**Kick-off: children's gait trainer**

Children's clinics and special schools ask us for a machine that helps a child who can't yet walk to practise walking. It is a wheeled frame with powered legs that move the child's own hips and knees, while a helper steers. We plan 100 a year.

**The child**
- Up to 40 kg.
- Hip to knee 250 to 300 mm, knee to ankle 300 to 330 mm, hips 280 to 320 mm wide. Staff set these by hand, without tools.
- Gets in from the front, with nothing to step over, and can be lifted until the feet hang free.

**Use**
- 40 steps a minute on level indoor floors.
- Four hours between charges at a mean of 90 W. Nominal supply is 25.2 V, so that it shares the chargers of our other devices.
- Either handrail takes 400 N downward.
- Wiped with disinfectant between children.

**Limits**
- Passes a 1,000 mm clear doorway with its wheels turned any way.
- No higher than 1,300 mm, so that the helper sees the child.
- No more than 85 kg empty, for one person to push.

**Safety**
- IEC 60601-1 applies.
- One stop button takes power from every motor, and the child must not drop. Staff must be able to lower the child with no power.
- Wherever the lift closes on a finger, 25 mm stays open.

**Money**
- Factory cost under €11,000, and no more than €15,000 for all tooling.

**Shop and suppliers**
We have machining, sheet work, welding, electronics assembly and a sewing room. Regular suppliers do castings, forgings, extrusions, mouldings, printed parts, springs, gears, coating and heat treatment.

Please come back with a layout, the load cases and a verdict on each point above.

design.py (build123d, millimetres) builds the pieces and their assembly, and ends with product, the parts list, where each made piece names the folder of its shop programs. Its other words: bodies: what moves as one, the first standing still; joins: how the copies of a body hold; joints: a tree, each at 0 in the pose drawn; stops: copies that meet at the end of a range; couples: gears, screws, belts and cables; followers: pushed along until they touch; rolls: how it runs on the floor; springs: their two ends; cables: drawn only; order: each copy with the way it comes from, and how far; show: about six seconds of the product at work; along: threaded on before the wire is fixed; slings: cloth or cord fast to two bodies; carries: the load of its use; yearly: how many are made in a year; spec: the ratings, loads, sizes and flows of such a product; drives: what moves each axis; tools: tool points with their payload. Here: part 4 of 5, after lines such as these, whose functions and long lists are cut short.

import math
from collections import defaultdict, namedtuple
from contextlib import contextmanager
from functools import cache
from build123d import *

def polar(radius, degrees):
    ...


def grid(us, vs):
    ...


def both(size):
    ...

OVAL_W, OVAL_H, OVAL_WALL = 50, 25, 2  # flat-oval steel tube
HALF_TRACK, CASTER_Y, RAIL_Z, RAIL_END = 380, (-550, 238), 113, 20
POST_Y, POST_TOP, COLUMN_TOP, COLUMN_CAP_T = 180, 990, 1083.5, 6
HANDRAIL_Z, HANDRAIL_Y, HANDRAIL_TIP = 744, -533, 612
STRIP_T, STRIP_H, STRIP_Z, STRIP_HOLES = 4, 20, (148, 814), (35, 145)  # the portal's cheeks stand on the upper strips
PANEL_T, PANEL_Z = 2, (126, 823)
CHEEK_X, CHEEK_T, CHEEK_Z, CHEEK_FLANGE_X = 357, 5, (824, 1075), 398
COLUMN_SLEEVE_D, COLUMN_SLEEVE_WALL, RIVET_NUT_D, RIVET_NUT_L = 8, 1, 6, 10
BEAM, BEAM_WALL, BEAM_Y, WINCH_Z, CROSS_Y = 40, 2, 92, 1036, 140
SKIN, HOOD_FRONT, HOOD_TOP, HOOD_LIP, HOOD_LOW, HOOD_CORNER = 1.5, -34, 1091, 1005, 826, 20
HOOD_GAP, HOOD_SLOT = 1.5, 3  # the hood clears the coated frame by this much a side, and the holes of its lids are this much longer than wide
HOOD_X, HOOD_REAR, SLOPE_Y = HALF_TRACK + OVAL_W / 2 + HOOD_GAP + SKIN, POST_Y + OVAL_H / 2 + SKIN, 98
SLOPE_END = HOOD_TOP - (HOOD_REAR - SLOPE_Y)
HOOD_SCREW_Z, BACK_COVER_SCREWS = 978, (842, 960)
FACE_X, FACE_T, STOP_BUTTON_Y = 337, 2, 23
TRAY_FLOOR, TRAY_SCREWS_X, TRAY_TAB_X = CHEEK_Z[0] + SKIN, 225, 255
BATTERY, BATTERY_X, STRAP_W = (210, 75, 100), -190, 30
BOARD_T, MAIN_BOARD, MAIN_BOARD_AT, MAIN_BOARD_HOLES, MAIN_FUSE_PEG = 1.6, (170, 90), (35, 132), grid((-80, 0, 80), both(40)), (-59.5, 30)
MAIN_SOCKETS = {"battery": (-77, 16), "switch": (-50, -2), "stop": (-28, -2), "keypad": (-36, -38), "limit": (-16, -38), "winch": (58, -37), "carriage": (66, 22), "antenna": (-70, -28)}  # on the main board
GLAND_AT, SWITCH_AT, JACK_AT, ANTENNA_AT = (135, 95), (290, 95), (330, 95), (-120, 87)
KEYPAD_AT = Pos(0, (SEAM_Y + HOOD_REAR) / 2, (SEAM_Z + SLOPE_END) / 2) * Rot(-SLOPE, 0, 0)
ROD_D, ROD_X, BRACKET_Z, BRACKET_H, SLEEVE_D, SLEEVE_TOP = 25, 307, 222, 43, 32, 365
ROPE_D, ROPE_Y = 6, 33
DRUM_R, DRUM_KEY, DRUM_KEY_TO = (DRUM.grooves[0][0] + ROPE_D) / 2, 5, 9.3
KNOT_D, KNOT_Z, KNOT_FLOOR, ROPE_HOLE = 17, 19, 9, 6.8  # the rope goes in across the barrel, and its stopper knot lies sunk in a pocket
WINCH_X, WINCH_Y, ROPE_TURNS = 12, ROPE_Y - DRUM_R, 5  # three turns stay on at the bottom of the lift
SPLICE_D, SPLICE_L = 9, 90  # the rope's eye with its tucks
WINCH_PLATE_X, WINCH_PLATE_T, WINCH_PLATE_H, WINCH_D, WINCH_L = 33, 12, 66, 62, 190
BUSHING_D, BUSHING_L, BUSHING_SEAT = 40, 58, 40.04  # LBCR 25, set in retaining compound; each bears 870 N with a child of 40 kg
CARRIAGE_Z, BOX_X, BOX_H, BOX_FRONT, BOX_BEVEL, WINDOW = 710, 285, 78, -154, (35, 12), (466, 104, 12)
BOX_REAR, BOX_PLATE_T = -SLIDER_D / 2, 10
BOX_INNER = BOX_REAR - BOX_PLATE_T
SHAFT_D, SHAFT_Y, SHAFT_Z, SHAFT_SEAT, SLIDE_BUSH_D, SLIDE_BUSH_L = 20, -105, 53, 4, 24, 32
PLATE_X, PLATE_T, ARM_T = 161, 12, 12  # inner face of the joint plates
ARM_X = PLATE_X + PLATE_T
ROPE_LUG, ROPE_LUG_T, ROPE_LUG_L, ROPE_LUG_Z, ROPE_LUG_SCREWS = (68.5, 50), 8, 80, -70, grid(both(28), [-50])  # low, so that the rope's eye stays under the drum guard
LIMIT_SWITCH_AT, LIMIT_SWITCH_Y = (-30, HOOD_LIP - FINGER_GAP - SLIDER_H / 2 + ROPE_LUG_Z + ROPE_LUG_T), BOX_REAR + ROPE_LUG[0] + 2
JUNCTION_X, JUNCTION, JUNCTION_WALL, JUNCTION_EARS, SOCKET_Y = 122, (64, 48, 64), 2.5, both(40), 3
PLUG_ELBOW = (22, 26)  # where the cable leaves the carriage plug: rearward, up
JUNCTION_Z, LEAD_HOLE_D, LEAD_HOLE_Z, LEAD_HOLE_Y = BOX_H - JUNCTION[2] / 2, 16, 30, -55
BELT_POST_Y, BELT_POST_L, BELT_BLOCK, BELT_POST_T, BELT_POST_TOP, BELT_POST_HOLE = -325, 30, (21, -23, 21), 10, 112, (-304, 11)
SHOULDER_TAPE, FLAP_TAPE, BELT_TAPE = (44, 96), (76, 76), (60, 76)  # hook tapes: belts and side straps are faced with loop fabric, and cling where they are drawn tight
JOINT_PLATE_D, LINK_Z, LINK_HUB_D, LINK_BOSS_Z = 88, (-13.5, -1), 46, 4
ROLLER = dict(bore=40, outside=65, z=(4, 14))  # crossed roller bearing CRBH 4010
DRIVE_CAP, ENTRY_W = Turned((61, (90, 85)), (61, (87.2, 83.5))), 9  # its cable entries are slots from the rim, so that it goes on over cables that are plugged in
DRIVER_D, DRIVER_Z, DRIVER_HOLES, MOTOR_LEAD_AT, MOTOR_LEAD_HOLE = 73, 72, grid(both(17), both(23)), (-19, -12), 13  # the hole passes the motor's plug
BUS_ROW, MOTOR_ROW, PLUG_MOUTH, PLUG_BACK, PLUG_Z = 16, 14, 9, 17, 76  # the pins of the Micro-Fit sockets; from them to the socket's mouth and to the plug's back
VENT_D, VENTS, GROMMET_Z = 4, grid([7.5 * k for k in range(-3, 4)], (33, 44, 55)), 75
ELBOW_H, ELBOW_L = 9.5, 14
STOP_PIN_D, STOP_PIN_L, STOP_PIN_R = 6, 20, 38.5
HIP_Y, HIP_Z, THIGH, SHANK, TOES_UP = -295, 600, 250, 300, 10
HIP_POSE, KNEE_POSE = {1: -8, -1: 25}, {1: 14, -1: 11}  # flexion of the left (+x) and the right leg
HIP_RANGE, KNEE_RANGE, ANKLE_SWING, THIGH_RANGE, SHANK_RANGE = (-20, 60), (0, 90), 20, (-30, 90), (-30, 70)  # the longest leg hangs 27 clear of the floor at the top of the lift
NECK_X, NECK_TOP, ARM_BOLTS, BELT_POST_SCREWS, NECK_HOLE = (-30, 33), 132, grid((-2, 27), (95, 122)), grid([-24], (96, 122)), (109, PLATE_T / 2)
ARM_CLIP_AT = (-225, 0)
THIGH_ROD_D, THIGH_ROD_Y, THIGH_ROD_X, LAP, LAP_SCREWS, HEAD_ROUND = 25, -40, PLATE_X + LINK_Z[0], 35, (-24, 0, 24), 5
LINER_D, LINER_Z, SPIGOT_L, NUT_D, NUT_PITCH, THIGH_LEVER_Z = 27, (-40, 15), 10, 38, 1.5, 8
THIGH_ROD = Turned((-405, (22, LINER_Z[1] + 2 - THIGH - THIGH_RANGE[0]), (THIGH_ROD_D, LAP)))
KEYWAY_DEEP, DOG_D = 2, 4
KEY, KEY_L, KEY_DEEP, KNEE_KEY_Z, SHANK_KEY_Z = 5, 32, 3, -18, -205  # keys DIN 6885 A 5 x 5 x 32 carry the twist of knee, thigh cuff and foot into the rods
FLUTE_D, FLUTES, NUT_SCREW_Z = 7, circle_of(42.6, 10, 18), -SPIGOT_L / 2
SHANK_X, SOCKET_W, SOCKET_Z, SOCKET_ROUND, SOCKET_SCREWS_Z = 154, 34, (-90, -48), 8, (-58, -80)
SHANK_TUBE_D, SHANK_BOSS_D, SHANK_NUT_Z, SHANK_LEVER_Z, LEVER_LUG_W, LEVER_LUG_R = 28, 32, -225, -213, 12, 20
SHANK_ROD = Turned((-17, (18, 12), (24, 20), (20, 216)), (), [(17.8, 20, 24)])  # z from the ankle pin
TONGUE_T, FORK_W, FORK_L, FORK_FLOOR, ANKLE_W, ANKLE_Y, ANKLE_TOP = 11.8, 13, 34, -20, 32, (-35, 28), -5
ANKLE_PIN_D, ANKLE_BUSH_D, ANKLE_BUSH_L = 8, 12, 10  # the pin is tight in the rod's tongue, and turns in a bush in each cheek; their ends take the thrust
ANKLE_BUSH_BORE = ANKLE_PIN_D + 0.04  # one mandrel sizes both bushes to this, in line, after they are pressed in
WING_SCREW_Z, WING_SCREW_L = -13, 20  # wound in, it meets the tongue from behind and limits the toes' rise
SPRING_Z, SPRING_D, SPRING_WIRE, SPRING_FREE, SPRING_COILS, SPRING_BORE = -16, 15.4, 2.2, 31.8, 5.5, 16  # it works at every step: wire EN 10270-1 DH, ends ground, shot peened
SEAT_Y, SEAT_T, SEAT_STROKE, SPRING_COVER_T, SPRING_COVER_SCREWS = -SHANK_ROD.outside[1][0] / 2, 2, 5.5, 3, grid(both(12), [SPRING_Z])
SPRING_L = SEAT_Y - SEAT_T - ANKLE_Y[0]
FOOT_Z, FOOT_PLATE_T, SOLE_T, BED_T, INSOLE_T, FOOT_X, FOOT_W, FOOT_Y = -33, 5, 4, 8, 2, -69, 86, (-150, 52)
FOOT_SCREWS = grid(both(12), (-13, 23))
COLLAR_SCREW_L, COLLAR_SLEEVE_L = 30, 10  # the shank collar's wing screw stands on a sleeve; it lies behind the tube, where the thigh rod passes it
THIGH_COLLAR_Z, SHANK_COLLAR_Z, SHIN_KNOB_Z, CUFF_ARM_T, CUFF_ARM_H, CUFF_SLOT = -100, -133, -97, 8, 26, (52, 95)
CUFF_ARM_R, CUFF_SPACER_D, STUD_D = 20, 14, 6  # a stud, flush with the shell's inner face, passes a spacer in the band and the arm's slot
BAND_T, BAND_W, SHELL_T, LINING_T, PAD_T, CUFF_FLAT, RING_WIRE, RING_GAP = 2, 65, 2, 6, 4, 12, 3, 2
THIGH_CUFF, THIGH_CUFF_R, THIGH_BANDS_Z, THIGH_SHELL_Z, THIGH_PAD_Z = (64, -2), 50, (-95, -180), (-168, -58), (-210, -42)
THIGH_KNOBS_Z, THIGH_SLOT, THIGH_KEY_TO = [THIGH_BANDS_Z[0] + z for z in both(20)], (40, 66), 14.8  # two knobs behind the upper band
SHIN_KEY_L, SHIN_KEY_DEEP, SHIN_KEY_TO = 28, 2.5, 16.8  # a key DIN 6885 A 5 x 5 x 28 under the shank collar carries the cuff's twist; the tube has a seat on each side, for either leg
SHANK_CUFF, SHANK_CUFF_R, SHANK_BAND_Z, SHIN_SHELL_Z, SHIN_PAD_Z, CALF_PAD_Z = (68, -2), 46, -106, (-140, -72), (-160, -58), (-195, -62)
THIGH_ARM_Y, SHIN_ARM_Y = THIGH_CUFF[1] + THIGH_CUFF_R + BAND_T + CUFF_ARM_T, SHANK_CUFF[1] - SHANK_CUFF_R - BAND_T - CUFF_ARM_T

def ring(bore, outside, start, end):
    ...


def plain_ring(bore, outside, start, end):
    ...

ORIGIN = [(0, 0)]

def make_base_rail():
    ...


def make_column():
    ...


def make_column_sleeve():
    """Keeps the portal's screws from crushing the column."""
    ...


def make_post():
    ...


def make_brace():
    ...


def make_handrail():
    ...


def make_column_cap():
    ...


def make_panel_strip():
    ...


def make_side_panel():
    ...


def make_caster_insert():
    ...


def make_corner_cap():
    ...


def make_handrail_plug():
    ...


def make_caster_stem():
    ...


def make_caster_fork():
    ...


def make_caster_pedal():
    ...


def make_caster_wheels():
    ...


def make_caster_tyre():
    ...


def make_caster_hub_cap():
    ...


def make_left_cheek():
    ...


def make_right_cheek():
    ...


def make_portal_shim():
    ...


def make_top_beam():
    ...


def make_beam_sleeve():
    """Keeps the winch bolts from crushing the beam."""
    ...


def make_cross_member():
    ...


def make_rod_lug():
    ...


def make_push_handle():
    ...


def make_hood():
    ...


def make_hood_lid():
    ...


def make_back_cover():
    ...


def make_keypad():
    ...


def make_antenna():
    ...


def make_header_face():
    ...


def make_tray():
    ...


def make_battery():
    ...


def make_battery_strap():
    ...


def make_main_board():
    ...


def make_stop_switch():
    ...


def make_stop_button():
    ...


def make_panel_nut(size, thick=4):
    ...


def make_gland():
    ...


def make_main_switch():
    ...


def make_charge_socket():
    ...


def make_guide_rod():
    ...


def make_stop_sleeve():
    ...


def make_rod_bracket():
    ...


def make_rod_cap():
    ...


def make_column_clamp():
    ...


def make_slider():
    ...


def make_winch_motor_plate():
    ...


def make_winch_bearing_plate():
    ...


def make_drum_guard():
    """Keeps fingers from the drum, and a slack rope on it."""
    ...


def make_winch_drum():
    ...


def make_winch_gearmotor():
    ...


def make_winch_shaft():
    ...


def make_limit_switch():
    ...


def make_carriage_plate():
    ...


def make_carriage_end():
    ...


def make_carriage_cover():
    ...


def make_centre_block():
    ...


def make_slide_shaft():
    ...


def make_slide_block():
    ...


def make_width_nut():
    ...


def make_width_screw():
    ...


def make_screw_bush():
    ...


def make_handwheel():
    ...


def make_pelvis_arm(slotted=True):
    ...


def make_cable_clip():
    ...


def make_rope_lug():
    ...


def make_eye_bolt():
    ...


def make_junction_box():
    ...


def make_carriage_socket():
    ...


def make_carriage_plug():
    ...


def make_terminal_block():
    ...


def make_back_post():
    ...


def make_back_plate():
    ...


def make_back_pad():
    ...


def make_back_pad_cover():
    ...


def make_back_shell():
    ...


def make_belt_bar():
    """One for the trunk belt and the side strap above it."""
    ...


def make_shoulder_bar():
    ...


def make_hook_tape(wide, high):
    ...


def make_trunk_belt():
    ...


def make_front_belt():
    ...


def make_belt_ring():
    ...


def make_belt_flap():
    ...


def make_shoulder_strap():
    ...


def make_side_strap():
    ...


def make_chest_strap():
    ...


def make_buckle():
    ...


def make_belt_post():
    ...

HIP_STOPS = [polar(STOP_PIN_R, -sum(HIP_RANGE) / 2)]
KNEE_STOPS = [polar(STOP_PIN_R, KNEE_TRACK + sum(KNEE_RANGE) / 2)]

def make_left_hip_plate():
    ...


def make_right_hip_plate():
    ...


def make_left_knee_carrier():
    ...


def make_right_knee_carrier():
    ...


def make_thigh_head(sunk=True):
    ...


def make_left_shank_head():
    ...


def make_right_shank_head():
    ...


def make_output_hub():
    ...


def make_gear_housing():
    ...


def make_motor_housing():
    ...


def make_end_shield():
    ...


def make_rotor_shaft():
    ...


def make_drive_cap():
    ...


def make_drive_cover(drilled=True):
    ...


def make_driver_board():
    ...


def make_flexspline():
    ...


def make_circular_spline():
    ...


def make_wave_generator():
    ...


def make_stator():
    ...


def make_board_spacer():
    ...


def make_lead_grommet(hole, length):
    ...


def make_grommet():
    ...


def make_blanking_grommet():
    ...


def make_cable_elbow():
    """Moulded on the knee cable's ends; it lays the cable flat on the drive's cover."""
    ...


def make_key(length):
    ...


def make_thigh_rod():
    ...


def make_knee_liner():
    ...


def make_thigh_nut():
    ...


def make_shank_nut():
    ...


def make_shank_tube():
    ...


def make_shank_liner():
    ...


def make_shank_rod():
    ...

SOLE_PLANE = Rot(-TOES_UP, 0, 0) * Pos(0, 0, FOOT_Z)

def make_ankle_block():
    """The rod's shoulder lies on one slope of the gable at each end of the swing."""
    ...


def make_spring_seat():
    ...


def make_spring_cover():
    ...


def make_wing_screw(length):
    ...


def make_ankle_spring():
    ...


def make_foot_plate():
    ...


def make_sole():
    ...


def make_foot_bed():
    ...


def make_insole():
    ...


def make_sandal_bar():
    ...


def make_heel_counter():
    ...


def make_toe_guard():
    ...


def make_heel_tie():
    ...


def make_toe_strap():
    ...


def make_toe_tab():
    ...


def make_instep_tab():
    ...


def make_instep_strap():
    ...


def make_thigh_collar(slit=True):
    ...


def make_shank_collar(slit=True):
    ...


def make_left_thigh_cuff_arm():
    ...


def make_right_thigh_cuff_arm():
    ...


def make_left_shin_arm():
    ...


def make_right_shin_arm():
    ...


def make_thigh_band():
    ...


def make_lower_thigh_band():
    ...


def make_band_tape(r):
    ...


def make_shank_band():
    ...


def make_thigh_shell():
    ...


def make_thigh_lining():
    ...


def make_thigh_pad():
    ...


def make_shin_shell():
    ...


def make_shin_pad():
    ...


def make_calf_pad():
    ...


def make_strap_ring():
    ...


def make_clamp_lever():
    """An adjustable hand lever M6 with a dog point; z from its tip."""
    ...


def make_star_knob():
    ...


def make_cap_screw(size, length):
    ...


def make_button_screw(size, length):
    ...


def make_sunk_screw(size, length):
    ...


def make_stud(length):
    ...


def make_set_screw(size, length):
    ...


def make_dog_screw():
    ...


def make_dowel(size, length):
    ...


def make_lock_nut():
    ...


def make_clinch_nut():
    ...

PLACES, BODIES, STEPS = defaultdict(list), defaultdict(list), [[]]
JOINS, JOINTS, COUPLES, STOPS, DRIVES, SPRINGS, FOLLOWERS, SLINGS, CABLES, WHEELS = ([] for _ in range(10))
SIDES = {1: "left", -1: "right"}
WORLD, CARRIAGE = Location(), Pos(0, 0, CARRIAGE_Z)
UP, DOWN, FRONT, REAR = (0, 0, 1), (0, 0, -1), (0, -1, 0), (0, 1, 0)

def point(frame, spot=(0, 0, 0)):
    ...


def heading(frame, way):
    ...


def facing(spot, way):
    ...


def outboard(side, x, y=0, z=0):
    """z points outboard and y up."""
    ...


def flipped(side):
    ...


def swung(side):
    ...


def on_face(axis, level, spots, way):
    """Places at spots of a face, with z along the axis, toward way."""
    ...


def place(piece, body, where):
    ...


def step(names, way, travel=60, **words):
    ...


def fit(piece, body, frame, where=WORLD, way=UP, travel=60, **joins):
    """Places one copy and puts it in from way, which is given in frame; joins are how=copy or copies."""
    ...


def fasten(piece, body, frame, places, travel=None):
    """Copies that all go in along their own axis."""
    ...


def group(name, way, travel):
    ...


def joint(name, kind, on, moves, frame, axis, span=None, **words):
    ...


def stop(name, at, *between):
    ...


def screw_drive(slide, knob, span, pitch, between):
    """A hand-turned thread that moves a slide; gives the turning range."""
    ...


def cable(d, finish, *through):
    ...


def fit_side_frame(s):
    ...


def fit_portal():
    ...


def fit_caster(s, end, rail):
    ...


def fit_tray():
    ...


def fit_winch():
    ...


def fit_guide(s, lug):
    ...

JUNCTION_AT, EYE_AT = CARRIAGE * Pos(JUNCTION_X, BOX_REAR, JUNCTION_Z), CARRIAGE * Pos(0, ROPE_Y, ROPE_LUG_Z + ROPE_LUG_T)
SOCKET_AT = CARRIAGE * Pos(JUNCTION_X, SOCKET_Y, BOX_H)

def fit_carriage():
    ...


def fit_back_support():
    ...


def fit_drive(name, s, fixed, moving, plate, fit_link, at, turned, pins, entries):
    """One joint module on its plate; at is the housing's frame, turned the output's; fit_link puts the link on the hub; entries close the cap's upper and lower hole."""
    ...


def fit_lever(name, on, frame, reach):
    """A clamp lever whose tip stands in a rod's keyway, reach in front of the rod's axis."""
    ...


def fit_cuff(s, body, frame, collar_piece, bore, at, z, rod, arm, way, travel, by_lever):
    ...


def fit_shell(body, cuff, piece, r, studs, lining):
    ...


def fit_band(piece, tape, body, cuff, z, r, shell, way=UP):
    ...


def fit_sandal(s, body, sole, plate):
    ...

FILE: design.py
def fit_foot(s, body, rod_body, ankle, rod):
    name, sole = SIDES[s] + " ankle", ankle * SOLE_PLANE
    with group(name + " block", heading(ankle, DOWN), 40):
        block = fit("Ankle block", body, ankle)
        for way in (1, -1):
            fit("Ankle bush", body, ankle, outboard(way, ANKLE_W / 2 - ANKLE_BUSH_L), (way, 0, 0), 14, press=block)
    fit("Ankle pin", rod_body, ankle, outboard(s, -ANKLE_W / 2), (s, 0, 0), 35, press=rod)
    bore, plunger = ankle * facing((0, SEAT_Y, SPRING_Z), FRONT), name + " seat"
    seat, spring = fit("Spring seat", plunger, bore, travel=30), fit("Ankle spring", body, bore, Pos(0, 0, SEAT_T), travel=30)
    cover = fit("Spring cover", body, ankle, way=FRONT, travel=10)
    fasten("Button screw M4x12", body, ankle, on_face("Y", ANKLE_Y[0] - SPRING_COVER_T, SPRING_COVER_SCREWS, -1))
    fasten("Wing screw", body, ankle, on_face("Y", FORK_L / 2 - 1 + WING_SCREW_L, [(0, WING_SCREW_Z)], 1), 20)
    SPRINGS.append({"copy": spring, "from": [plunger, point(bore, (0, 0, SEAT_T))], "to": [body, point(bore, (0, 0, SEAT_T + SPRING_L))]})
    plate = fit("Foot plate", body, sole, Pos(0, 0, -FOOT_PLATE_T / 2) * flipped(s), DOWN, 20)
    fasten("Button screw M4x12", body, sole, on_face("Z", -FOOT_PLATE_T, FOOT_SCREWS, -1))
    fit("Sole", body, sole, Pos(0, 0, -FOOT_PLATE_T - SOLE_T / 2) * flipped(s), DOWN, 20, glue=plate)
    fit_sandal(s, body, sole, plate)
    joint(name, "hinge", rod_body, body, ankle, (-1, 0, 0), both(ANKLE_SWING), after={"lift": 100}, holds_by="load")  # the child's foot raises the toes, and they fall back on the spring's seat
    for end in both(ANKLE_SWING):
        stop(name, end, block, rod)
    joint(plunger, "slide", body, plunger, bore, UP, (0, SEAT_STROKE))
    stop(plunger, 0, seat, block)
    stop(plunger, SEAT_STROKE, seat, cover)
    FOLLOWERS.append({"joint": plunger, "between": [seat, rod], "toward": -1})


def fit_thigh_link(s, body, hub, rod_at):
    """The lap's screws face the hip plate, so rod and head are joined before they go on the hub."""
    with group(body + " link", heading(hub, DOWN), 40):
        head = fit("Thigh head", body, hub, swung(s))
        fit("Thigh rod", body, rod_at, swung(s), (-s, 0, 0), 20)
        fasten("Sunk screw M6x16", body, rod_at, on_face("X", s * (LINK_Z[1] - LINK_Z[0] - 0.15), grid([0], LAP_SCREWS), s))
    return head


def fit_leg(s):
    side, inboard = SIDES[s], (-s, 0, 0)
    pelvis, thigh, carrier, shank, lower, foot = (f"{side} {link}" for link in ("pelvis", "thigh", "knee carrier", "shank", "lower shank", "foot"))
    hip = Pos(0, HIP_Y, HIP_Z)
    upper = hip * Rot(-HIP_POSE[s], 0, 0)
    knee = upper * Pos(0, 0, -THIGH)
    shin = knee * Rot(KNEE_POSE[s], 0, 0)
    ankle, drive = shin * Pos(s * SHANK_X, 0, -SHANK), outboard(s, PLATE_X)
    rod_at, sleeve, tube_at = upper * Pos(s * THIGH_ROD_X, THIGH_ROD_Y, 0), knee * Pos(s * THIGH_ROD_X, THIGH_ROD_Y, 0), shin * Pos(s * SHANK_X, 0, 0)
    with group(side + " leg", FRONT, 200):
        head, hip_pin = fit_drive(side + " hip", s, pelvis, thigh, side.capitalize() + " hip plate", lambda: fit_thigh_link(s, thigh, upper * drive, rod_at),
                                  hip * drive, upper * drive, HIP_STOPS, ("Grommet", "Cable elbow"))
        rod = f"Thigh rod-{1 + (s < 0)}"
        fit("Key", thigh, rod_at, Rot(0, 0, 90 * s) * Pos(0, THIGH_ROD_D / 2 - KEY_DEEP, THIGH_COLLAR_Z), inboard, 10, press=rod)
        fit_thigh_arm = fit_cuff(s, thigh, upper, "Thigh collar", THIGH_ROD_D, (THIGH_ROD_X, THIGH_ROD_Y), THIGH_COLLAR_Z, rod, side.capitalize() + " thigh cuff arm", DOWN, 330, True)
        with group(side + " knee", heading(upper, DOWN), 200):
            shank_head, knee_pin = fit_drive(side + " knee", s, carrier, shank, side.capitalize() + " knee carrier", lambda: fit(side.capitalize() + " shank head", shank, shin * drive, way=DOWN, travel=40),
                                              knee * drive, shin * drive, KNEE_STOPS, ("Cable elbow", "Blanking grommet"))
            with group(side + " liner", heading(sleeve, UP), 70):
                liner = fit("Knee liner", carrier, sleeve, glue=side.capitalize() + " knee carrier-1")
                fit("Key", carrier, sleeve, Pos(0, THIGH_ROD.outside[1][0] / 2 - KEY_DEEP + 0.2, KNEE_KEY_Z), REAR, 10, press=liner)
        nut_at = sleeve * Pos(0, 0, LINER_Z[0])
        thigh_nut = fit("Thigh nut", side + " thigh nut", nut_at, way=DOWN, travel=125)
        washer = fit("Large washer M8", thigh, rod_at, facing((0, 0, THIGH_ROD.outside[0]), DOWN), DOWN, 10)
        fasten("Button screw M8x16", thigh, rod_at, on_face("Z", THIGH_ROD.outside[0] - 2, ORIGIN, -1))
        thigh_lever = fit_lever(side + " thigh lever", carrier, sleeve * Pos(0, 0, THIGH_LEVER_Z), THIGH_ROD.outside[1][0] / 2 - KEY_DEEP)
        with group(side + " shank tube", heading(shin, DOWN), 50):
            tube = fit("Shank tube", shank, tube_at, glue=shank_head)
            with group(side + " shank liner", heading(shin, DOWN), 65):
                shank_liner = fit("Shank liner", shank, tube_at, glue=tube)
                fit("Key", shank, tube_at, Pos(0, SHANK_ROD.outside[-1][0] / 2 - KEY_DEEP + 0.2, SHANK_KEY_Z), REAR, 10, press=shank_liner)
            fit("Shin key", shank, tube_at, Rot(0, 0, 90 * s) * Pos(0, SHANK_TUBE_D / 2 - SHIN_KEY_DEEP, SHANK_COLLAR_Z), inboard, 10, press=tube)
            fit_shin_arm = fit_cuff(s, shank, shin, "Shank collar", SHANK_TUBE_D, (SHANK_X, 0), SHANK_COLLAR_Z, tube, side.capitalize() + " shin arm", UP, 110, False)
        for way in (1, -1):
            fasten("Dog screw", side + " thigh nut", nut_at, on_face("X", way * (NUT_D / 2 - 0.5), [(0, NUT_SCREW_Z)], way), 7)
            fasten("Button screw M4x6", shank, tube_at, on_face("Y", way * SOCKET_W / 2, grid([0], SOCKET_SCREWS_Z), way), 7)
        fasten("Button screw M4x6", shank, tube_at, on_face("X", s * SOCKET_W / 2, [(0, SOCKET_SCREWS_Z[0])], s), 7)
        nut_at = tube_at * Pos(0, 0, SHANK_NUT_Z)
        shank_nut = fit("Shank nut", side + " shank nut", nut_at, way=DOWN, travel=15)
        for way in (1, -1):
            fasten("Dog screw", side + " shank nut", nut_at, on_face("X", way * (NUT_D / 2 - 0.5), [(0, NUT_SCREW_Z)], way), 7)
        shank_rod = fit("Shank rod", lower, ankle, way=DOWN, travel=180)
        shank_lever = fit_lever(side + " shank lever", shank, tube_at * Pos(0, 0, SHANK_LEVER_Z), SHANK_ROD.outside[-1][0] / 2 - KEYWAY_DEEP)
        fit_foot(s, foot, lower, ankle, shank_rod)
        fit_thigh_arm()
        fit_shin_arm()
        cuff = upper * Pos(s * THIGH_CUFF[0], THIGH_CUFF[1], 0)
        with group(side + " thigh shell", heading(upper, FRONT), 130):
            shell = fit_shell(thigh, cuff, "Thigh shell", THIGH_CUFF_R, THIGH_KNOBS_Z, "Thigh lining")
        band = fit_band("Thigh band", "Thigh tape", thigh, cuff, THIGH_BANDS_Z[0], THIGH_CUFF_R, shell, DOWN)
        fit_band("Lower thigh band", "Thigh tape", thigh, cuff, THIGH_BANDS_Z[1], THIGH_CUFF_R, shell, DOWN)
        fasten("Star knob", thigh, cuff, on_face("Y", THIGH_ARM_Y - THIGH_CUFF[1], grid([0], THIGH_KNOBS_Z), 1), 20)
        fit("Thigh pad", thigh, cuff, Rot(0, 0, 180), UP, 180, sew=band)
        cuff = shin * Pos(s * SHANK_CUFF[0], SHANK_CUFF[1], 0) * Rot(0, 0, 180)
        with group(side + " shin shell", heading(shin, REAR), 110):
            shell = fit_shell(shank, cuff, "Shin shell", SHANK_CUFF_R, [SHIN_KNOB_Z], "Shin pad")
        band = fit_band("Shank band", "Shank tape", shank, cuff, SHANK_BAND_Z, SHANK_CUFF_R, shell)
        fit("Star knob", shank, cuff, facing((0, SHANK_CUFF[1] - SHIN_ARM_Y, SHIN_KNOB_Z), REAR), REAR, 20)
        fit("Calf pad", shank, cuff, Rot(0, 0, 180), DOWN, 90, sew=band)
        post = fit("Belt post", pelvis, CARRIAGE, Pos(s * (PLATE_X - BELT_BLOCK[0] / 2), 0, 0), inboard, 20)
        fasten("Cap screw M4x25", pelvis, hip, on_face("X", s * ARM_X, BELT_POST_SCREWS, s))
    fasten("Washer M6", pelvis, hip, on_face("X", s * (ARM_X + ARM_T), ARM_BOLTS, s), 5)
    fasten("Cap screw M6x25", pelvis, hip, on_face("X", s * (ARM_X + ARM_T + 1.6), ARM_BOLTS, s))
    clip = CARRIAGE * outboard(s, ARM_X + ARM_T, *ARM_CLIP_AT)
    fit("Cable clip", pelvis, clip, travel=10)
    fasten("Button screw M4x8", pelvis, clip, on_face("Z", 2, ORIGIN, 1))

    hip_span, knee_span = [end - HIP_POSE[s] for end in HIP_RANGE], [end - KNEE_POSE[s] for end in KNEE_RANGE]
    joint(side + " hip", "hinge", pelvis, thigh, hip * Pos(s * PLATE_X, 0, 0), (-1, 0, 0), hip_span)
    joint(side + " knee", "hinge", carrier, shank, knee * Pos(s * PLATE_X, 0, 0), (1, 0, 0), knee_span)
    for end in (0, 1):
        stop(side + " hip", hip_span[end], head, hip_pin)
        stop(side + " knee", knee_span[end], shank_head, knee_pin)
    for link, on, moves, nut_on, frame, span, pitch, pair, lever in (
            ("thigh", thigh, carrier, carrier, sleeve, THIGH_RANGE, NUT_PITCH, [rod, thigh_nut], thigh_lever),
            ("shank", shank, lower, shank, nut_at, SHANK_RANGE, -NUT_PITCH, [shank_rod, shank_nut], shank_lever)):
        slide, nut, released = f"{side} {link} length", f"{side} {link} nut", {"lift": 140, f"{side} {link} lever": 180}
        joint(slide, "slide", on, moves, frame, DOWN, span, after=released, holds_by=[lever, pair[0]])
        joint(nut, "hinge", nut_on, nut, frame, DOWN, screw_drive(slide, nut, span, pitch, pair), after=released)
    stop(side + " thigh length", THIGH_RANGE[0], liner, rod)
    stop(side + " thigh length", THIGH_RANGE[1], thigh_nut, washer)
    stop(side + " shank length", SHANK_RANGE[0], shank_rod, shank_nut)
    stop(side + " shank length", SHANK_RANGE[1], shank_rod, shank_lever)

    cap_x, clip_x, c = PLATE_X + GROMMET_Z, ARM_X + ARM_T + 4, CARRIAGE
    across = [("carriage", c, (JUNCTION_X + 3, LEAD_HOLE_Y - 4, 6), DOWN)] if s > 0 else [("carriage", c, (60, LEAD_HOLE_Y - 8, 20), (-1, 0, 0)), ("carriage", c, (-60, LEAD_HOLE_Y - 8, 20), (-1, 0, 0))]
    cable(5, "black rubber", ("carriage", c, (JUNCTION_X + s * 3, -2, LEAD_HOLE_Z - 6), (0, -1, 0.4)), ("carriage", c, (JUNCTION_X + s * 3, BOX_INNER - 4, LEAD_HOLE_Z), FRONT), *across,
          ("carriage", c, (s * (clip_x - 40), LEAD_HOLE_Y - 4, -22), (s, 0, 0)),  # a loop behind the slide block pays out to the widest hips
          (pelvis, c, (s * (clip_x - 12), LEAD_HOLE_Y - 4, 8), UP), (pelvis, c, (s * clip_x, SHAFT_Y + 15, 39), FRONT), (pelvis, c, (s * (ARM_X + ARM_T / 2), BOX_FRONT, 42), FRONT),
          (pelvis, c, (s * (clip_x + 2), BOX_FRONT - 36, 30), (0, -1, -0.7)), (pelvis, c, (s * clip_x, ARM_CLIP_AT[0], ARM_CLIP_AT[1] + 10), FRONT), (pelvis, c, (s * (cap_x - 14), HIP_Y + 30, -6), (s * 0.6, -1, -0.5)),
          (pelvis, hip, (s * cap_x, 0, 56), DOWN), (pelvis, hip, (s * cap_x, 0, BUS_ROW + PLUG_MOUTH), DOWN))
    mouth, lie = cap_x - ELBOW_L, DRIVE_CAP.outside[-1][0] / 2 + ELBOW_H
    cable(5, "black rubber", (pelvis, hip, (s * mouth, 0, -lie), inboard), (pelvis, hip, (s * (mouth - 20), 0, -lie), inboard), (thigh, upper, (s * 162, 24, -62), (-s, 1.2, -0.5)),
          (thigh, upper, (s * 140, 72, -108), DOWN), (thigh, upper, (s * 140, 72, -142), DOWN),  # this bight pays out to the longest thigh at full flexion
          (carrier, knee, (s * 162, 24, 62), (s, -1.2, -0.5)),
          (carrier, knee, (s * (mouth - 20), 0, lie), (s, 0, 0)), (carrier, knee, (s * mouth, 0, lie), (s, 0, 0)))
    return post


def fit_covers(handrails):
    for s, handrail in zip(SIDES, handrails):
        at = Pos(s * HALF_TRACK, 0, 0)
        fit("Handrail plug", "frame", at, Pos(0, HANDRAIL_Y, HANDRAIL_TIP), DOWN, 20, glue=handrail)
        fit("Side panel", "frame", at, Pos(s * (STRIP_T + PANEL_T / 2), 0, 0), (s, 0, 0), 40)
        fasten("Button screw M4x6", "frame", at, on_face("X", s * (STRIP_T + PANEL_T), grid(STRIP_HOLES, STRIP_Z), s))
    with group("hood", (0, -1, 1), 340):
        hood = fit("Hood", "frame", WORLD)
        fit("Hood lid", "frame", WORLD, weld=hood)
        fit("Header face", "frame", WORLD, way=FRONT, glue=hood)
        button = Pos(0, STOP_BUTTON_Y, HOOD_TOP)
        step([place("Stop switch", "frame", button), place("Stop button", "frame", button)], UP, 25)
        fit("Panel nut M16", "frame", button, facing((0, 0, -SKIN), DOWN), DOWN, 25)
    fasten("Button screw M5x8", "frame", WORLD, on_face("Z", HOOD_TOP, grid(both(HALF_TRACK), [0]), 1))
    for s in SIDES:
        fit("Hood spacer", "frame", WORLD, outboard(s, HALF_TRACK + OVAL_W / 2, POST_Y, HOOD_SCREW_Z), REAR, 25)
        fasten("Button screw M4x12", "frame", WORLD, on_face("X", s * HOOD_X, [(POST_Y, HOOD_SCREW_Z)], s))
    cover = fit("Back cover", "frame", WORLD, way=(0, 1, -1))
    fit("Keypad", "frame", KEYPAD_AT, travel=10, glue=cover)
    fasten("Button screw M4x12", "frame", WORLD, on_face("Y", HOOD_REAR, grid(both(HALF_TRACK), BACK_COVER_SCREWS), 1))

# Supply rails: BAT, 25.2 V from the pack (29.4 V when full; 30 A, 45 A for 10 s; protection and thermistor inside), through a 30 A fuse.
#   DRIVE, 25.2 V behind two 30 A relays in series: 22 A with all five motors at their rating, 38 A for a second at their peaks.
#   A small third relay precharges it from the point between the two, through a PTC of 33 ohm. From 32 V a chopper, which DRIVE itself feeds, sends braking energy
#   into 2.2 ohm (460 W; the four rotors hold 8.4 J). Each driver board and the winch bridge have a suppressor too, and all parts on the rail bear 50 V.
#   It parts into a 10 A fuse for each leg (9 A rated, 16 A peak, cores of 1 mm2) and a 5 A fuse for the winch.
#   ON, 25.2 V and 2 A behind its own fuse and the main switch, for logic, relay coils, brake and limit switch; 3.3 V and 0.5 A from a converter on each board.
#   The charge socket has its own fused lead into the pack. The charger is outside, so no mains enters.
# Stop button: its first contact feeds the coil of the first relay; its second those of the second and the precharge relay, and the winch brake, which so closes whatever
#   the controller does. Either contact alone makes DRIVE dead. The controller has an output for each relay, and reads both contacts, DRIVE and the point between the relays:
#   closing them in turn shows a welded contact. It closes them again only on the start key.
# Hip and knee motors (4.5 A, 8 A peak): the bridges on each driver board, by a three-core lead through the end shield; amplifiers read the phase currents, and so the torque.
#   The stator's Hall sensors give the rotor's angle, by a five-core lead beside it; the sensor of the output's angle sits on the board.
#   DRIVE and CAN reach the board by the carriage cable, the junction box and a leg cable, hip first, on two pins for each pole. The knee's second socket stays empty;
#   the knees are the two ends of the CAN bus, and the switch of the 120 ohm terminator is closed on their boards only. Every controller runs on a crystal.
# Winch motor (3.5 A, 5.6 A peak), its brake (0.4 A) and its encoder: bridges with current amplifier, brake output and counter input of the main board, by the winch cable.
# Load cell: amplifier on the main board, by the carriage cable; it also tells when the carriage lands on its lower stops.
# Limit switch (top of the lift): blocks the lifting bridge through a gate, by its own lead. Keypad and antenna (for the therapist's tablet): by their own leads.
# No two sockets of the main board take the same plug.
def lay_cables():
    def lead(d, finish, *through):
        cable(d, finish, *[("frame", WORLD, spot, way) for spot, way in through])

    def socket(name, height=0):
        return (MAIN_BOARD_AT[0] + MAIN_SOCKETS[name][0], MAIN_BOARD_AT[1] + MAIN_SOCKETS[name][1], z + height)

    z, over, rope, drum = CHEEK_Z[0] + 8 + BOARD_T, WINCH_Z + BEAM / 2 + 10, "#1d2f66 fabric", outboard(1, WINCH_X, WINCH_Y, WINCH_Z)
    turns = [("frame" if k else "winch drum", drum, (DRUM_R * c, -DRUM_R * s, KNOT_Z - ROPE_D * (k + 1) / 4), (-s, -c, -0.04)) for k in range(4 * ROPE_TURNS + 1) for c, s in [polar(1, 90 * k)]]
    anchor = [("winch drum", drum, (x, y, KNOT_Z), way) for x, y, way in ((0, KNOT_FLOOR - 7, REAR), (0, DRUM_R - ROPE_D, REAR), (*polar(DRUM_R, 70), (1, -0.3, -0.04)))]
    cable(ROPE_D, rope, *anchor, *turns, ("carriage", EYE_AT, (0, 0, 37), DOWN))
    cable(KNOT_D - 2, rope, *[("winch drum", drum, (0, y, KNOT_Z), REAR) for y in (KNOT_FLOOR - 16, KNOT_FLOOR)])
    cable(SPLICE_D, rope, *[("carriage", EYE_AT, (0, 0, 37 + up), UP) for up in (0, SPLICE_L)])
    end = (BATTERY_X + BATTERY[0] / 2, CROSS_Y + 26, TRAY_FLOOR + 70)
    lead(7, "red rubber", (end, (1, 0, 0)), (socket("battery", 25), DOWN), (socket("battery"), DOWN))
    lead(4, "red rubber", (socket("switch"), UP), ((60, CROSS_Y - 20, z + 95), (1, 0, 0)), ((210, CROSS_Y - 20, z + 90), (1, 0, -0.2)), ((*SWITCH_AT, CHEEK_Z[0] + 17), DOWN))
    lead(4, "red rubber", ((end[0], CROSS_Y - 26, end[2] + 20), (1, 0, 0)), ((JACK_AT[0] - 60, JACK_AT[1], z + 75), (1, 0, 0)), ((*JACK_AT, CHEEK_Z[0] + 13), DOWN))
    lead(4, "black rubber", (socket("stop"), UP), ((10, BEAM_Y + 36, WINCH_Z - 10), UP), ((0, BEAM_Y, over), FRONT), ((0, STOP_BUTTON_Y + 8, HOOD_TOP - 14), FRONT))
    tail = WINCH_X - WINCH_PLATE_X - WINCH_PLATE_T - WINCH_L
    lead(6, "black rubber", (socket("winch"), UP), ((20, CROSS_Y + 8, z + 115), (-1, 0, 0.4)), ((-150, BEAM_Y + 38, WINCH_Z - 40), (-1, 0, 0.6)), ((tail - 40, BEAM_Y + 34, WINCH_Z), UP), ((tail - 45, BEAM_Y - 5, over), FRONT),
         ((tail - 38, WINCH_Y + 15, WINCH_Z + 12), (0.4, -1, -0.6)), ((tail, WINCH_Y, WINCH_Z), (1, 0, 0)))
    x, level = LIMIT_SWITCH_AT
    lead(3, "black rubber", ((x, LIMIT_SWITCH_Y + 30, level), REAR), ((x, LIMIT_SWITCH_Y + 40, level + 12), UP), ((x + 24, LIMIT_SWITCH_Y + 42, level + 40), (1, 0, 0)), (socket("limit", 14), DOWN), (socket("limit"), DOWN))
    lead(4, "black rubber", (socket("keypad"), UP), ((0, CROSS_Y, SLOPE_END - 40), (0, 0.2, 1)), (point(KEYPAD_AT), (0, 1, 1)))
    lead(1.2, "black rubber", ((*ANTENNA_AT, CHEEK_Z[0] + 9), UP), ((ANTENNA_AT[0] + 45, ANTENNA_AT[1] + 4, z + 22), (1, 0.1, 0)), (socket("antenna", 3), (0.3, 0.3, -1)))
    gland = lambda height, way=DOWN: ("frame", WORLD, (*GLAND_AT, CHEEK_Z[0] + height), way)
    cable(9, "black rubber", ("frame", WORLD, socket("carriage"), UP), ("frame", WORLD, (GLAND_AT[0] - 17, GLAND_AT[1] + 30, z + 60), (0.6, -1, 0)), gland(12), gland(-30),
          ("frame", WORLD, (GLAND_AT[0] + 45, GLAND_AT[1], 610), (1, 0, 0)), ("carriage", SOCKET_AT, (92, 58, -130), UP), ("carriage", SOCKET_AT, (46, 56, -68), (-1, 0, 1)),
          ("carriage", SOCKET_AT, (4, 52, -4), (-0.2, 0, 1)), ("carriage", SOCKET_AT, (0, *PLUG_ELBOW), FRONT))
    cable(5, "black rubber", ("carriage", SOCKET_AT, (0, 0, -16), DOWN), ("carriage", SOCKET_AT, (0, 0, 12.5 - JUNCTION[2]), DOWN))
    cable(3, "black rubber", ("carriage", EYE_AT, (12.5, 0, -ROPE_LUG_T - 5), (1, 0, 0)), ("carriage", EYE_AT, (ROPE_LUG_L / 2 + 20, -10, 10), (0.2, -0.2, 1)),
          ("carriage", JUNCTION_AT, (-JUNCTION[0] / 2, JUNCTION[1] / 2, -JUNCTION[2] / 4), (1, 0, 0)),
          ("carriage", JUNCTION_AT, (-12, JUNCTION[1] / 2 + 3, 12.5 - JUNCTION[2] / 2), (1, 0, -0.5)))


@cache
def lay_out():
    rails, handrails = zip(*[fit_side_frame(s) for s in SIDES])
    lugs = fit_portal()
    for s, rail in zip(SIDES, rails):
        for end in (0, 1):
            fit_caster(s, end, rail)
    fit_tray()
    fit_winch()
    for s in SIDES:
        fit_guide(s, lugs[s])
    fit_carriage()
    posts = [fit_leg(s) for s in SIDES]
    for side, belt, post in zip(SIDES.values(), fit_back_support(), posts):
        SLINGS.append([belt, "carriage", side + " pelvis"])
        JOINS.append([belt, post, "glue"])  # hook tape is glued on the post, and the belt clings to it
    fit_covers(handrails)
    lay_cables()


def copies(name, piece):
    lay_out()
    return [where * piece for where in PLACES[name]]


if __name__ == "__main__":
    assembly = Compound(children=[
        *copies("Base rail", make_base_rail()),  # Base rail
        *copies("Column", make_column()),  # Column
        *copies("Post", make_post()),  # Post
        *copies("Brace", make_brace()),  # Brace
        *copies("Handrail", make_handrail()),  # Handrail
        *copies("Column cap", make_column_cap()),  # Column cap
        *copies("Panel strip", make_panel_strip()),  # Panel strip
        *copies("Column sleeve", make_column_sleeve()),  # Column sleeve
        *copies("Rivet nut M4", plain_ring(4, RIVET_NUT_D, -RIVET_NUT_L, 0)),  # Rivet nut M4
        *copies("Left cheek", make_left_cheek()),  # Left cheek
        *copies("Top beam", make_top_beam()),  # Top beam
        *copies("Beam sleeve", make_beam_sleeve()),  # Beam sleeve
        *copies("Right cheek", make_right_cheek()),  # Right cheek
        *copies("Cross member", make_cross_member()),  # Cross member
        *copies("Rod lug", make_rod_lug()),  # Rod lug
        *copies("Push handle", make_push_handle()),  # Push handle
        *copies("Portal shim", make_portal_shim()),  # Portal shim
        *copies("Caster insert", make_caster_insert()),  # Caster insert
        *copies("Corner cap", make_corner_cap()),  # Corner cap
        *copies("Caster tyre", make_caster_tyre()),  # Caster tyre
        *copies("Caster stem", make_caster_stem()),  # Caster stem
        *copies("Caster fork", make_caster_fork()),  # Caster fork
        *copies("Caster pedal", make_caster_pedal()),  # Caster pedal
        *copies("Caster wheels", make_caster_wheels()),  # Caster wheels
        *copies("Caster hub cap", make_caster_hub_cap()),  # Caster hub cap
        *copies("Tray", make_tray()),  # Tray
        *copies("Standoff", plain_ring(3, 4.2, 0, 8)),  # Standoff
        *copies("Main board", make_main_board()),  # Main board
        *copies("Main switch", make_main_switch()),  # Main switch
        *copies("Cable gland", make_gland()),  # Cable gland
        *copies("Panel nut M16", make_panel_nut(16)),  # Panel nut M16
        *copies("Charge socket", make_charge_socket()),  # Charge socket
        *copies("Antenna", make_antenna()),  # Antenna
        *copies("Panel nut M8", make_panel_nut(8, 3)),  # Panel nut M8
        *copies("Battery", make_battery()),  # Battery
        *copies("Battery strap", make_battery_strap()),  # Battery strap
        *copies("Winch motor plate", make_winch_motor_plate()),  # Winch motor plate
        *copies("Winch gearmotor", make_winch_gearmotor()),  # Winch gearmotor
        *copies("Winch shaft", make_winch_shaft()),  # Winch shaft
        *copies("Winch drum", make_winch_drum()),  # Winch drum
        *copies("Drum bearing outer", ring(29.4, 37, 0, 7)),  # Drum bearing outer
        *copies("Drum bearing inner", ring(25, 29, 0, 7)),  # Drum bearing inner
        *copies("Winch bearing plate", make_winch_bearing_plate()),  # Winch bearing plate
        *copies("Drum guard", make_drum_guard()),  # Drum guard
        *copies("Slider", make_slider()),  # Slider
        *copies("Ball bushing", ring(ROD_D + 0.04, BUSHING_D, 0, BUSHING_L)),  # Ball bushing
        *copies("Guide rod", make_guide_rod()),  # Guide rod
        *copies("Stop sleeve", make_stop_sleeve()),  # Stop sleeve
        *copies("Rod bracket", make_rod_bracket()),  # Rod bracket
        *copies("Rod cap", make_rod_cap()),  # Rod cap
        *copies("Column clamp", make_column_clamp()),  # Column clamp
        *copies("Limit switch", make_limit_switch()),  # Limit switch
        *copies("Carriage plate", make_carriage_plate()),  # Carriage plate
        *copies("Leg cable grommet", make_lead_grommet(LEAD_HOLE_D, BOX_PLATE_T)),  # Leg cable grommet
        *copies("Centre block", make_centre_block()),  # Centre block
        *copies("Slide shaft", make_slide_shaft()),  # Slide shaft
        *copies("Slide block", make_slide_block()),  # Slide block
        *copies("Slide bush", ring(SHAFT_D + 0.05, SLIDE_BUSH_D + 0.04, 0, SLIDE_BUSH_L)),  # Slide bush
        *copies("Width nut", make_width_nut()),  # Width nut
        *copies("Pelvis arm", make_pelvis_arm()),  # Pelvis arm
        *copies("Width screw", make_width_screw()),  # Width screw
        *copies("Large washer M6", plain_ring(6.4, 18, 0, 1.6)),  # Large washer M6
        *copies("Carriage end", make_carriage_end()),  # Carriage end
        *copies("Screw bush", make_screw_bush()),  # Screw bush
        *copies("Handwheel", make_handwheel()),  # Handwheel
        *copies("Wheel washer", plain_ring(4.3, 22, 0, 1.5)),  # Wheel washer
        *copies("Carriage cover", make_carriage_cover()),  # Carriage cover
        *copies("Rope lug", make_rope_lug()),  # Rope lug
        *copies("Eye bolt", make_eye_bolt()),  # Eye bolt
        *copies("Load cell", ring(8.4, 25, 0, 11)),  # Load cell
        *copies("Lock nut M8", make_lock_nut()),  # Lock nut M8
        *copies("Junction box", make_junction_box()),  # Junction box
        *copies("Carriage socket", make_carriage_socket()),  # Carriage socket
        *copies("Terminal block", make_terminal_block()),  # Terminal block
        *copies("Carriage plug", make_carriage_plug()),  # Carriage plug
        *copies("Left hip plate", make_left_hip_plate()),  # Left hip plate
        *copies("Stop pin", make_dowel(STOP_PIN_D, STOP_PIN_L)),  # Stop pin
        *copies("Roller bearing outer", ring(52.6, ROLLER["outside"], *ROLLER["z"])),  # Roller bearing outer
        *copies("Roller bearing inner", ring(ROLLER["bore"], 52.4, *ROLLER["z"])),  # Roller bearing inner
        *copies("Output hub", make_output_hub()),  # Output hub
        *copies("Sensor shaft", make_dowel(5, 60)),  # Sensor shaft
        *copies("Thigh head", make_thigh_head()),  # Thigh head
        *copies("Gear housing", make_gear_housing()),  # Gear housing
        *copies("Flexspline", make_flexspline()),  # Flexspline
        *copies("Circular spline", make_circular_spline()),  # Circular spline
        *copies("Motor housing", make_motor_housing()),  # Motor housing
        *copies("Shaft seal", ring(12, 19, 34.5, 37.5)),  # Shaft seal
        *copies("Rotor bearing outer", ring(15.3, 21, 0, 5)),  # Rotor bearing outer
        *copies("Rotor bearing inner", ring(12, 14.9, 0, 5)),  # Rotor bearing inner
        *copies("Stator", make_stator()),  # Stator
        *copies("Rotor shaft", make_rotor_shaft()),  # Rotor shaft
        *copies("Rotor", ring(14.05, 34, 45, 58)),  # Rotor
        *copies("Bore seal", ring(5, 9, 0, 2)),  # Bore seal
        *copies("Wave washer", plain_ring(17, 20.7, 0, 0.5)),  # Wave washer
        *copies("End shield", make_end_shield()),  # End shield
        *copies("Motor lead grommet", make_lead_grommet(MOTOR_LEAD_HOLE, 7)),  # Motor lead grommet
        *copies("Wave generator", make_wave_generator()),  # Wave generator
        *copies("Sensor magnet", ring(0, 6, 0, 2.5)),  # Sensor magnet
        *copies("Board spacer", make_board_spacer()),  # Board spacer
        *copies("Driver board", make_driver_board()),  # Driver board
        *copies("Drive cap", make_drive_cap()),  # Drive cap
        *copies("Drive cover", make_drive_cover()),  # Drive cover
        *copies("Grommet", make_grommet()),  # Grommet
        *copies("Cable elbow", make_cable_elbow()),  # Cable elbow
        *copies("Thigh rod", make_thigh_rod()),  # Thigh rod
        *copies("Key", make_key(KEY_L)),  # Key
        *copies("Thigh collar", make_thigh_collar()),  # Thigh collar
        *copies("Clamp lever", make_clamp_lever()),  # Clamp lever
        *copies("Left knee carrier", make_left_knee_carrier()),  # Left knee carrier
        *copies("Left shank head", make_left_shank_head()),  # Left shank head
        *copies("Right shank head", make_right_shank_head()),  # Right shank head
        *copies("Blanking grommet", make_blanking_grommet()),  # Blanking grommet
        *copies("Knee liner", make_knee_liner()),  # Knee liner
        *copies("Thigh nut", make_thigh_nut()),  # Thigh nut
        *copies("Large washer M8", plain_ring(8.4, 24, 0, 2)),  # Large washer M8
        *copies("Shank tube", make_shank_tube()),  # Shank tube
        *copies("Shank liner", make_shank_liner()),  # Shank liner
        *copies("Shin key", make_key(SHIN_KEY_L)),  # Shin key
        *copies("Shank collar", make_shank_collar()),  # Shank collar
        *copies("Dog screw", make_dog_screw()),  # Dog screw
        *copies("Shank nut", make_shank_nut()),  # Shank nut
        *copies("Shank rod", make_shank_rod()),  # Shank rod
        *copies("Ankle bush", ring(ANKLE_BUSH_BORE, ANKLE_BUSH_D + 0.04, 0, ANKLE_BUSH_L)),  # Ankle bush
        *copies("Ankle block", make_ankle_block()),  # Ankle block
        *copies("Ankle pin", make_dowel(ANKLE_PIN_D, ANKLE_W)),  # Ankle pin
        *copies("Ankle spring", make_ankle_spring()),  # Ankle spring
        *copies("Spring seat", make_spring_seat()),  # Spring seat
        *copies("Spring cover", make_spring_cover()),  # Spring cover
        *copies("Wing screw", make_wing_screw(WING_SCREW_L)),  # Wing screw
        *copies("Collar wing screw", make_wing_screw(COLLAR_SCREW_L)),  # Collar wing screw
        *copies("Collar sleeve", plain_ring(6.4, 12, 0, COLLAR_SLEEVE_L)),  # Collar sleeve
        *copies("Foot plate", make_foot_plate()),  # Foot plate
        *copies("Sole", make_sole()),  # Sole
        *copies("Foot bed", make_foot_bed()),  # Foot bed
        *copies("Heel counter", make_heel_counter()),  # Heel counter
        *copies("Heel tie", make_heel_tie()),  # Heel tie
        *copies("Sandal bar", make_sandal_bar()),  # Sandal bar
        *copies("Insole", make_insole()),  # Insole
        *copies("Toe guard", make_toe_guard()),  # Toe guard
        *copies("Toe strap", make_toe_strap()),  # Toe strap
        *copies("Instep strap", make_instep_strap()),  # Instep strap
        *copies("Toe tab", make_toe_tab()),  # Toe tab
        *copies("Instep tab", make_instep_tab()),  # Instep tab
        *copies("Left thigh cuff arm", make_left_thigh_cuff_arm()),  # Left thigh cuff arm
        *copies("Right thigh cuff arm", make_right_thigh_cuff_arm()),  # Right thigh cuff arm
        *copies("Left shin arm", make_left_shin_arm()),  # Left shin arm
        *copies("Thigh shell", make_thigh_shell()),  # Thigh shell
        *copies("Clinch nut M6", make_clinch_nut()),  # Clinch nut M6
        *copies("Cuff stud", make_stud(20)),  # Cuff stud
        *copies("Cuff spacer", plain_ring(6.4, CUFF_SPACER_D, 0, BAND_T)),  # Cuff spacer
        *copies("Thigh lining", make_thigh_lining()),  # Thigh lining
        *copies("Thigh band", make_thigh_band()),  # Thigh band
        *copies("Lower thigh band", make_lower_thigh_band()),  # Lower thigh band
        *copies("Thigh tape", make_band_tape(THIGH_CUFF_R)),  # Thigh tape
        *copies("Strap ring", make_strap_ring()),  # Strap ring
        *copies("Star knob", make_star_knob()),  # Star knob
        *copies("Thigh pad", make_thigh_pad()),  # Thigh pad
        *copies("Shin shell", make_shin_shell()),  # Shin shell
        *copies("Shin pad", make_shin_pad()),  # Shin pad
        *copies("Shank band", make_shank_band()),  # Shank band
        *copies("Shank tape", make_band_tape(SHANK_CUFF_R)),  # Shank tape
        *copies("Calf pad", make_calf_pad()),  # Calf pad
        *copies("Belt post", make_belt_post()),  # Belt post
        *copies("Washer M6", plain_ring(6.4, 12, 0, 1.6)),  # Washer M6
        *copies("Cable clip", make_cable_clip()),  # Cable clip
        *copies("Right hip plate", make_right_hip_plate()),  # Right hip plate
        *copies("Right knee carrier", make_right_knee_carrier()),  # Right knee carrier
        *copies("Right shin arm", make_right_shin_arm()),  # Right shin arm
        *copies("Back plate", make_back_plate()),  # Back plate
        *copies("Back post", make_back_post()),  # Back post
        *copies("Shoulder strap", make_shoulder_strap()),  # Shoulder strap
        *copies("Trunk belt", make_trunk_belt()),  # Trunk belt
        *copies("Belt ring", make_belt_ring()),  # Belt ring
        *copies("Front belt", make_front_belt()),  # Front belt
        *copies("Belt tape", make_hook_tape(*BELT_TAPE)),  # Belt tape
        *copies("Side strap", make_side_strap()),  # Side strap
        *copies("Belt bar", make_belt_bar()),  # Belt bar
        *copies("Shoulder bar", make_shoulder_bar()),  # Shoulder bar
        *copies("Shoulder tape", make_hook_tape(*SHOULDER_TAPE)),  # Shoulder tape
        *copies("Flap tape", make_hook_tape(*FLAP_TAPE)),  # Flap tape
        *copies("Back shell", make_back_shell()),  # Back shell
        *copies("Back pad", make_back_pad()),  # Back pad
        *copies("Back pad cover", make_back_pad_cover()),  # Back pad cover
        *copies("Belt flap", make_belt_flap()),  # Belt flap
        *copies("Buckle", make_buckle()),  # Buckle
        *copies("Chest strap", make_chest_strap()),  # Chest strap
        *copies("Handrail plug", make_handrail_plug()),  # Handrail plug
        *copies("Side panel", make_side_panel()),  # Side panel
        *copies("Hood", make_hood()),  # Hood
        *copies("Hood lid", make_hood_lid()),  # Hood lid
        *copies("Hood spacer", plain_ring(4.3, 12, 0, HOOD_GAP)),  # Hood spacer
        *copies("Header face", make_header_face()),  # Header face
        *copies("Stop switch", make_stop_switch()),  # Stop switch
        *copies("Stop button", make_stop_button()),  # Stop button
        *copies("Back cover", make_back_cover()),  # Back cover
        *copies("Keypad", make_keypad()),  # Keypad
        *copies("Button screw M3x6", make_button_screw(3, 6)),  # Button screw M3x6
        *copies("Button screw M3x8", make_button_screw(3, 8)),  # Button screw M3x8
        *copies("Button screw M4x6", make_button_screw(4, 6)),  # Button screw M4x6
        *copies("Button screw M4x8", make_button_screw(4, 8)),  # Button screw M4x8
        *copies("Button screw M4x12", make_button_screw(4, 12)),  # Button screw M4x12
        *copies("Button screw M5x8", make_button_screw(5, 8)),  # Button screw M5x8
        *copies("Button screw M5x10", make_button_screw(5, 10)),  # Button screw M5x10
        *copies("Button screw M5x16", make_button_screw(5, 16)),  # Button screw M5x16
        *copies("Button screw M5x20", make_button_screw(5, 20)),  # Button screw M5x20
        *copies("Button screw M5x30", make_button_screw(5, 30)),  # Button screw M5x30
        *copies("Button screw M6x10", make_button_screw(6, 10)),  # Button screw M6x10
        *copies("Button screw M6x16", make_button_screw(6, 16)),  # Button screw M6x16
        *copies("Button screw M6x20", make_button_screw(6, 20)),  # Button screw M6x20
        *copies("Sunk screw M6x16", make_sunk_screw(6, 16)),  # Sunk screw M6x16
        *copies("Sunk screw M6x25", make_sunk_screw(6, 25)),  # Sunk screw M6x25
        *copies("Button screw M8x16", make_button_screw(8, 16)),  # Button screw M8x16
        *copies("Cap screw M3x12", make_cap_screw(3, 12)),  # Cap screw M3x12
        *copies("Cap screw M4x12", make_cap_screw(4, 12)),  # Cap screw M4x12
        *copies("Cap screw M4x25", make_cap_screw(4, 25)),  # Cap screw M4x25
        *copies("Cap screw M5x10", make_cap_screw(5, 10)),  # Cap screw M5x10
        *copies("Cap screw M5x16", make_cap_screw(5, 16)),  # Cap screw M5x16
        *copies("Cap screw M5x20", make_cap_screw(5, 20)),  # Cap screw M5x20
        *copies("Cap screw M5x65", make_cap_screw(5, 65)),  # Cap screw M5x65
        *copies("Cap screw M6x16", make_cap_screw(6, 16)),  # Cap screw M6x16
        *copies("Cap screw M6x20", make_cap_screw(6, 20)),  # Cap screw M6x20
        *copies("Cap screw M6x25", make_cap_screw(6, 25)),  # Cap screw M6x25
        *copies("Cap screw M6x50", make_cap_screw(6, 50)),  # Cap screw M6x50
        *copies("Cap screw M10x25", make_cap_screw(10, 25)),  # Cap screw M10x25
        *copies("Set screw M3x4", make_set_screw(3, 4)),  # Set screw M3x4
        *copies("Set screw M5x6", make_set_screw(5, 6)),  # Set screw M5x6
    ])


# ================================================================ product
STEEL, STAINLESS, ALLOY, SHEET, STRONG = "mild steel S235", "stainless steel 303", "aluminium 6061-T6", "aluminium 5052-H32", "aluminium 7075-T6"
WHITE, BLUE, SILVER, GREY, BLACK = "white paint", "#3f97dc paint", "aluminium", "#8b898f fabric", "#202028 fabric"


def made(material, finish, *names, **words):
    return {name: {"folder": name.lower().replace(" ", "_"), "material": material, "finish": finish, **words} for name in names}


def bought(what, material, finish, grams, *threads):
    return {"bought": what, "material": material, "finish": finish, "grams": grams, **({"threads": list(threads)} if threads else {})}


def thread(male, d, pitch, start, end, at=(0, 0)):
    return {"male": male, "d": d, "pitch": pitch, "from": [*at, start], "to": [*at, end]}


CASTER, REDUCER = "twin-wheel swivel caster 75 mm, 100 kg, with brake pedal, stem M12 x 20", "strain wave reducer set, short cup, size 20, 160:1, 28 N m"
MOTOR, GEARMOTOR = "frameless brushless motor 60 mm, 24 V 100 W, with three Hall sensors for 3.3 V in its stator", "planetary gear motor 24 V 60 W, 26 N m at 6 rpm, with encoder and spring-applied brake with hand release"
ROLLER_BEARING, STOP_BUTTON = "crossed roller bearing CRBH 4010 A UU, 40 x 65 x 10", "emergency stop button 16 mm, latching, 2 NC, 24 V 3 A"
STANDARDS = {"Cap screw": "ISO4762", "Button screw": "ISO7380", "Sunk screw": "ISO10642", "Set screw": "ISO4026"}
DRIVE_SCREWS = ("M3x12", "M5x10", "M5x20", "M5x65")  # class 12.9; these, and all screws of the legs, lift and width setting, go in with thread locker
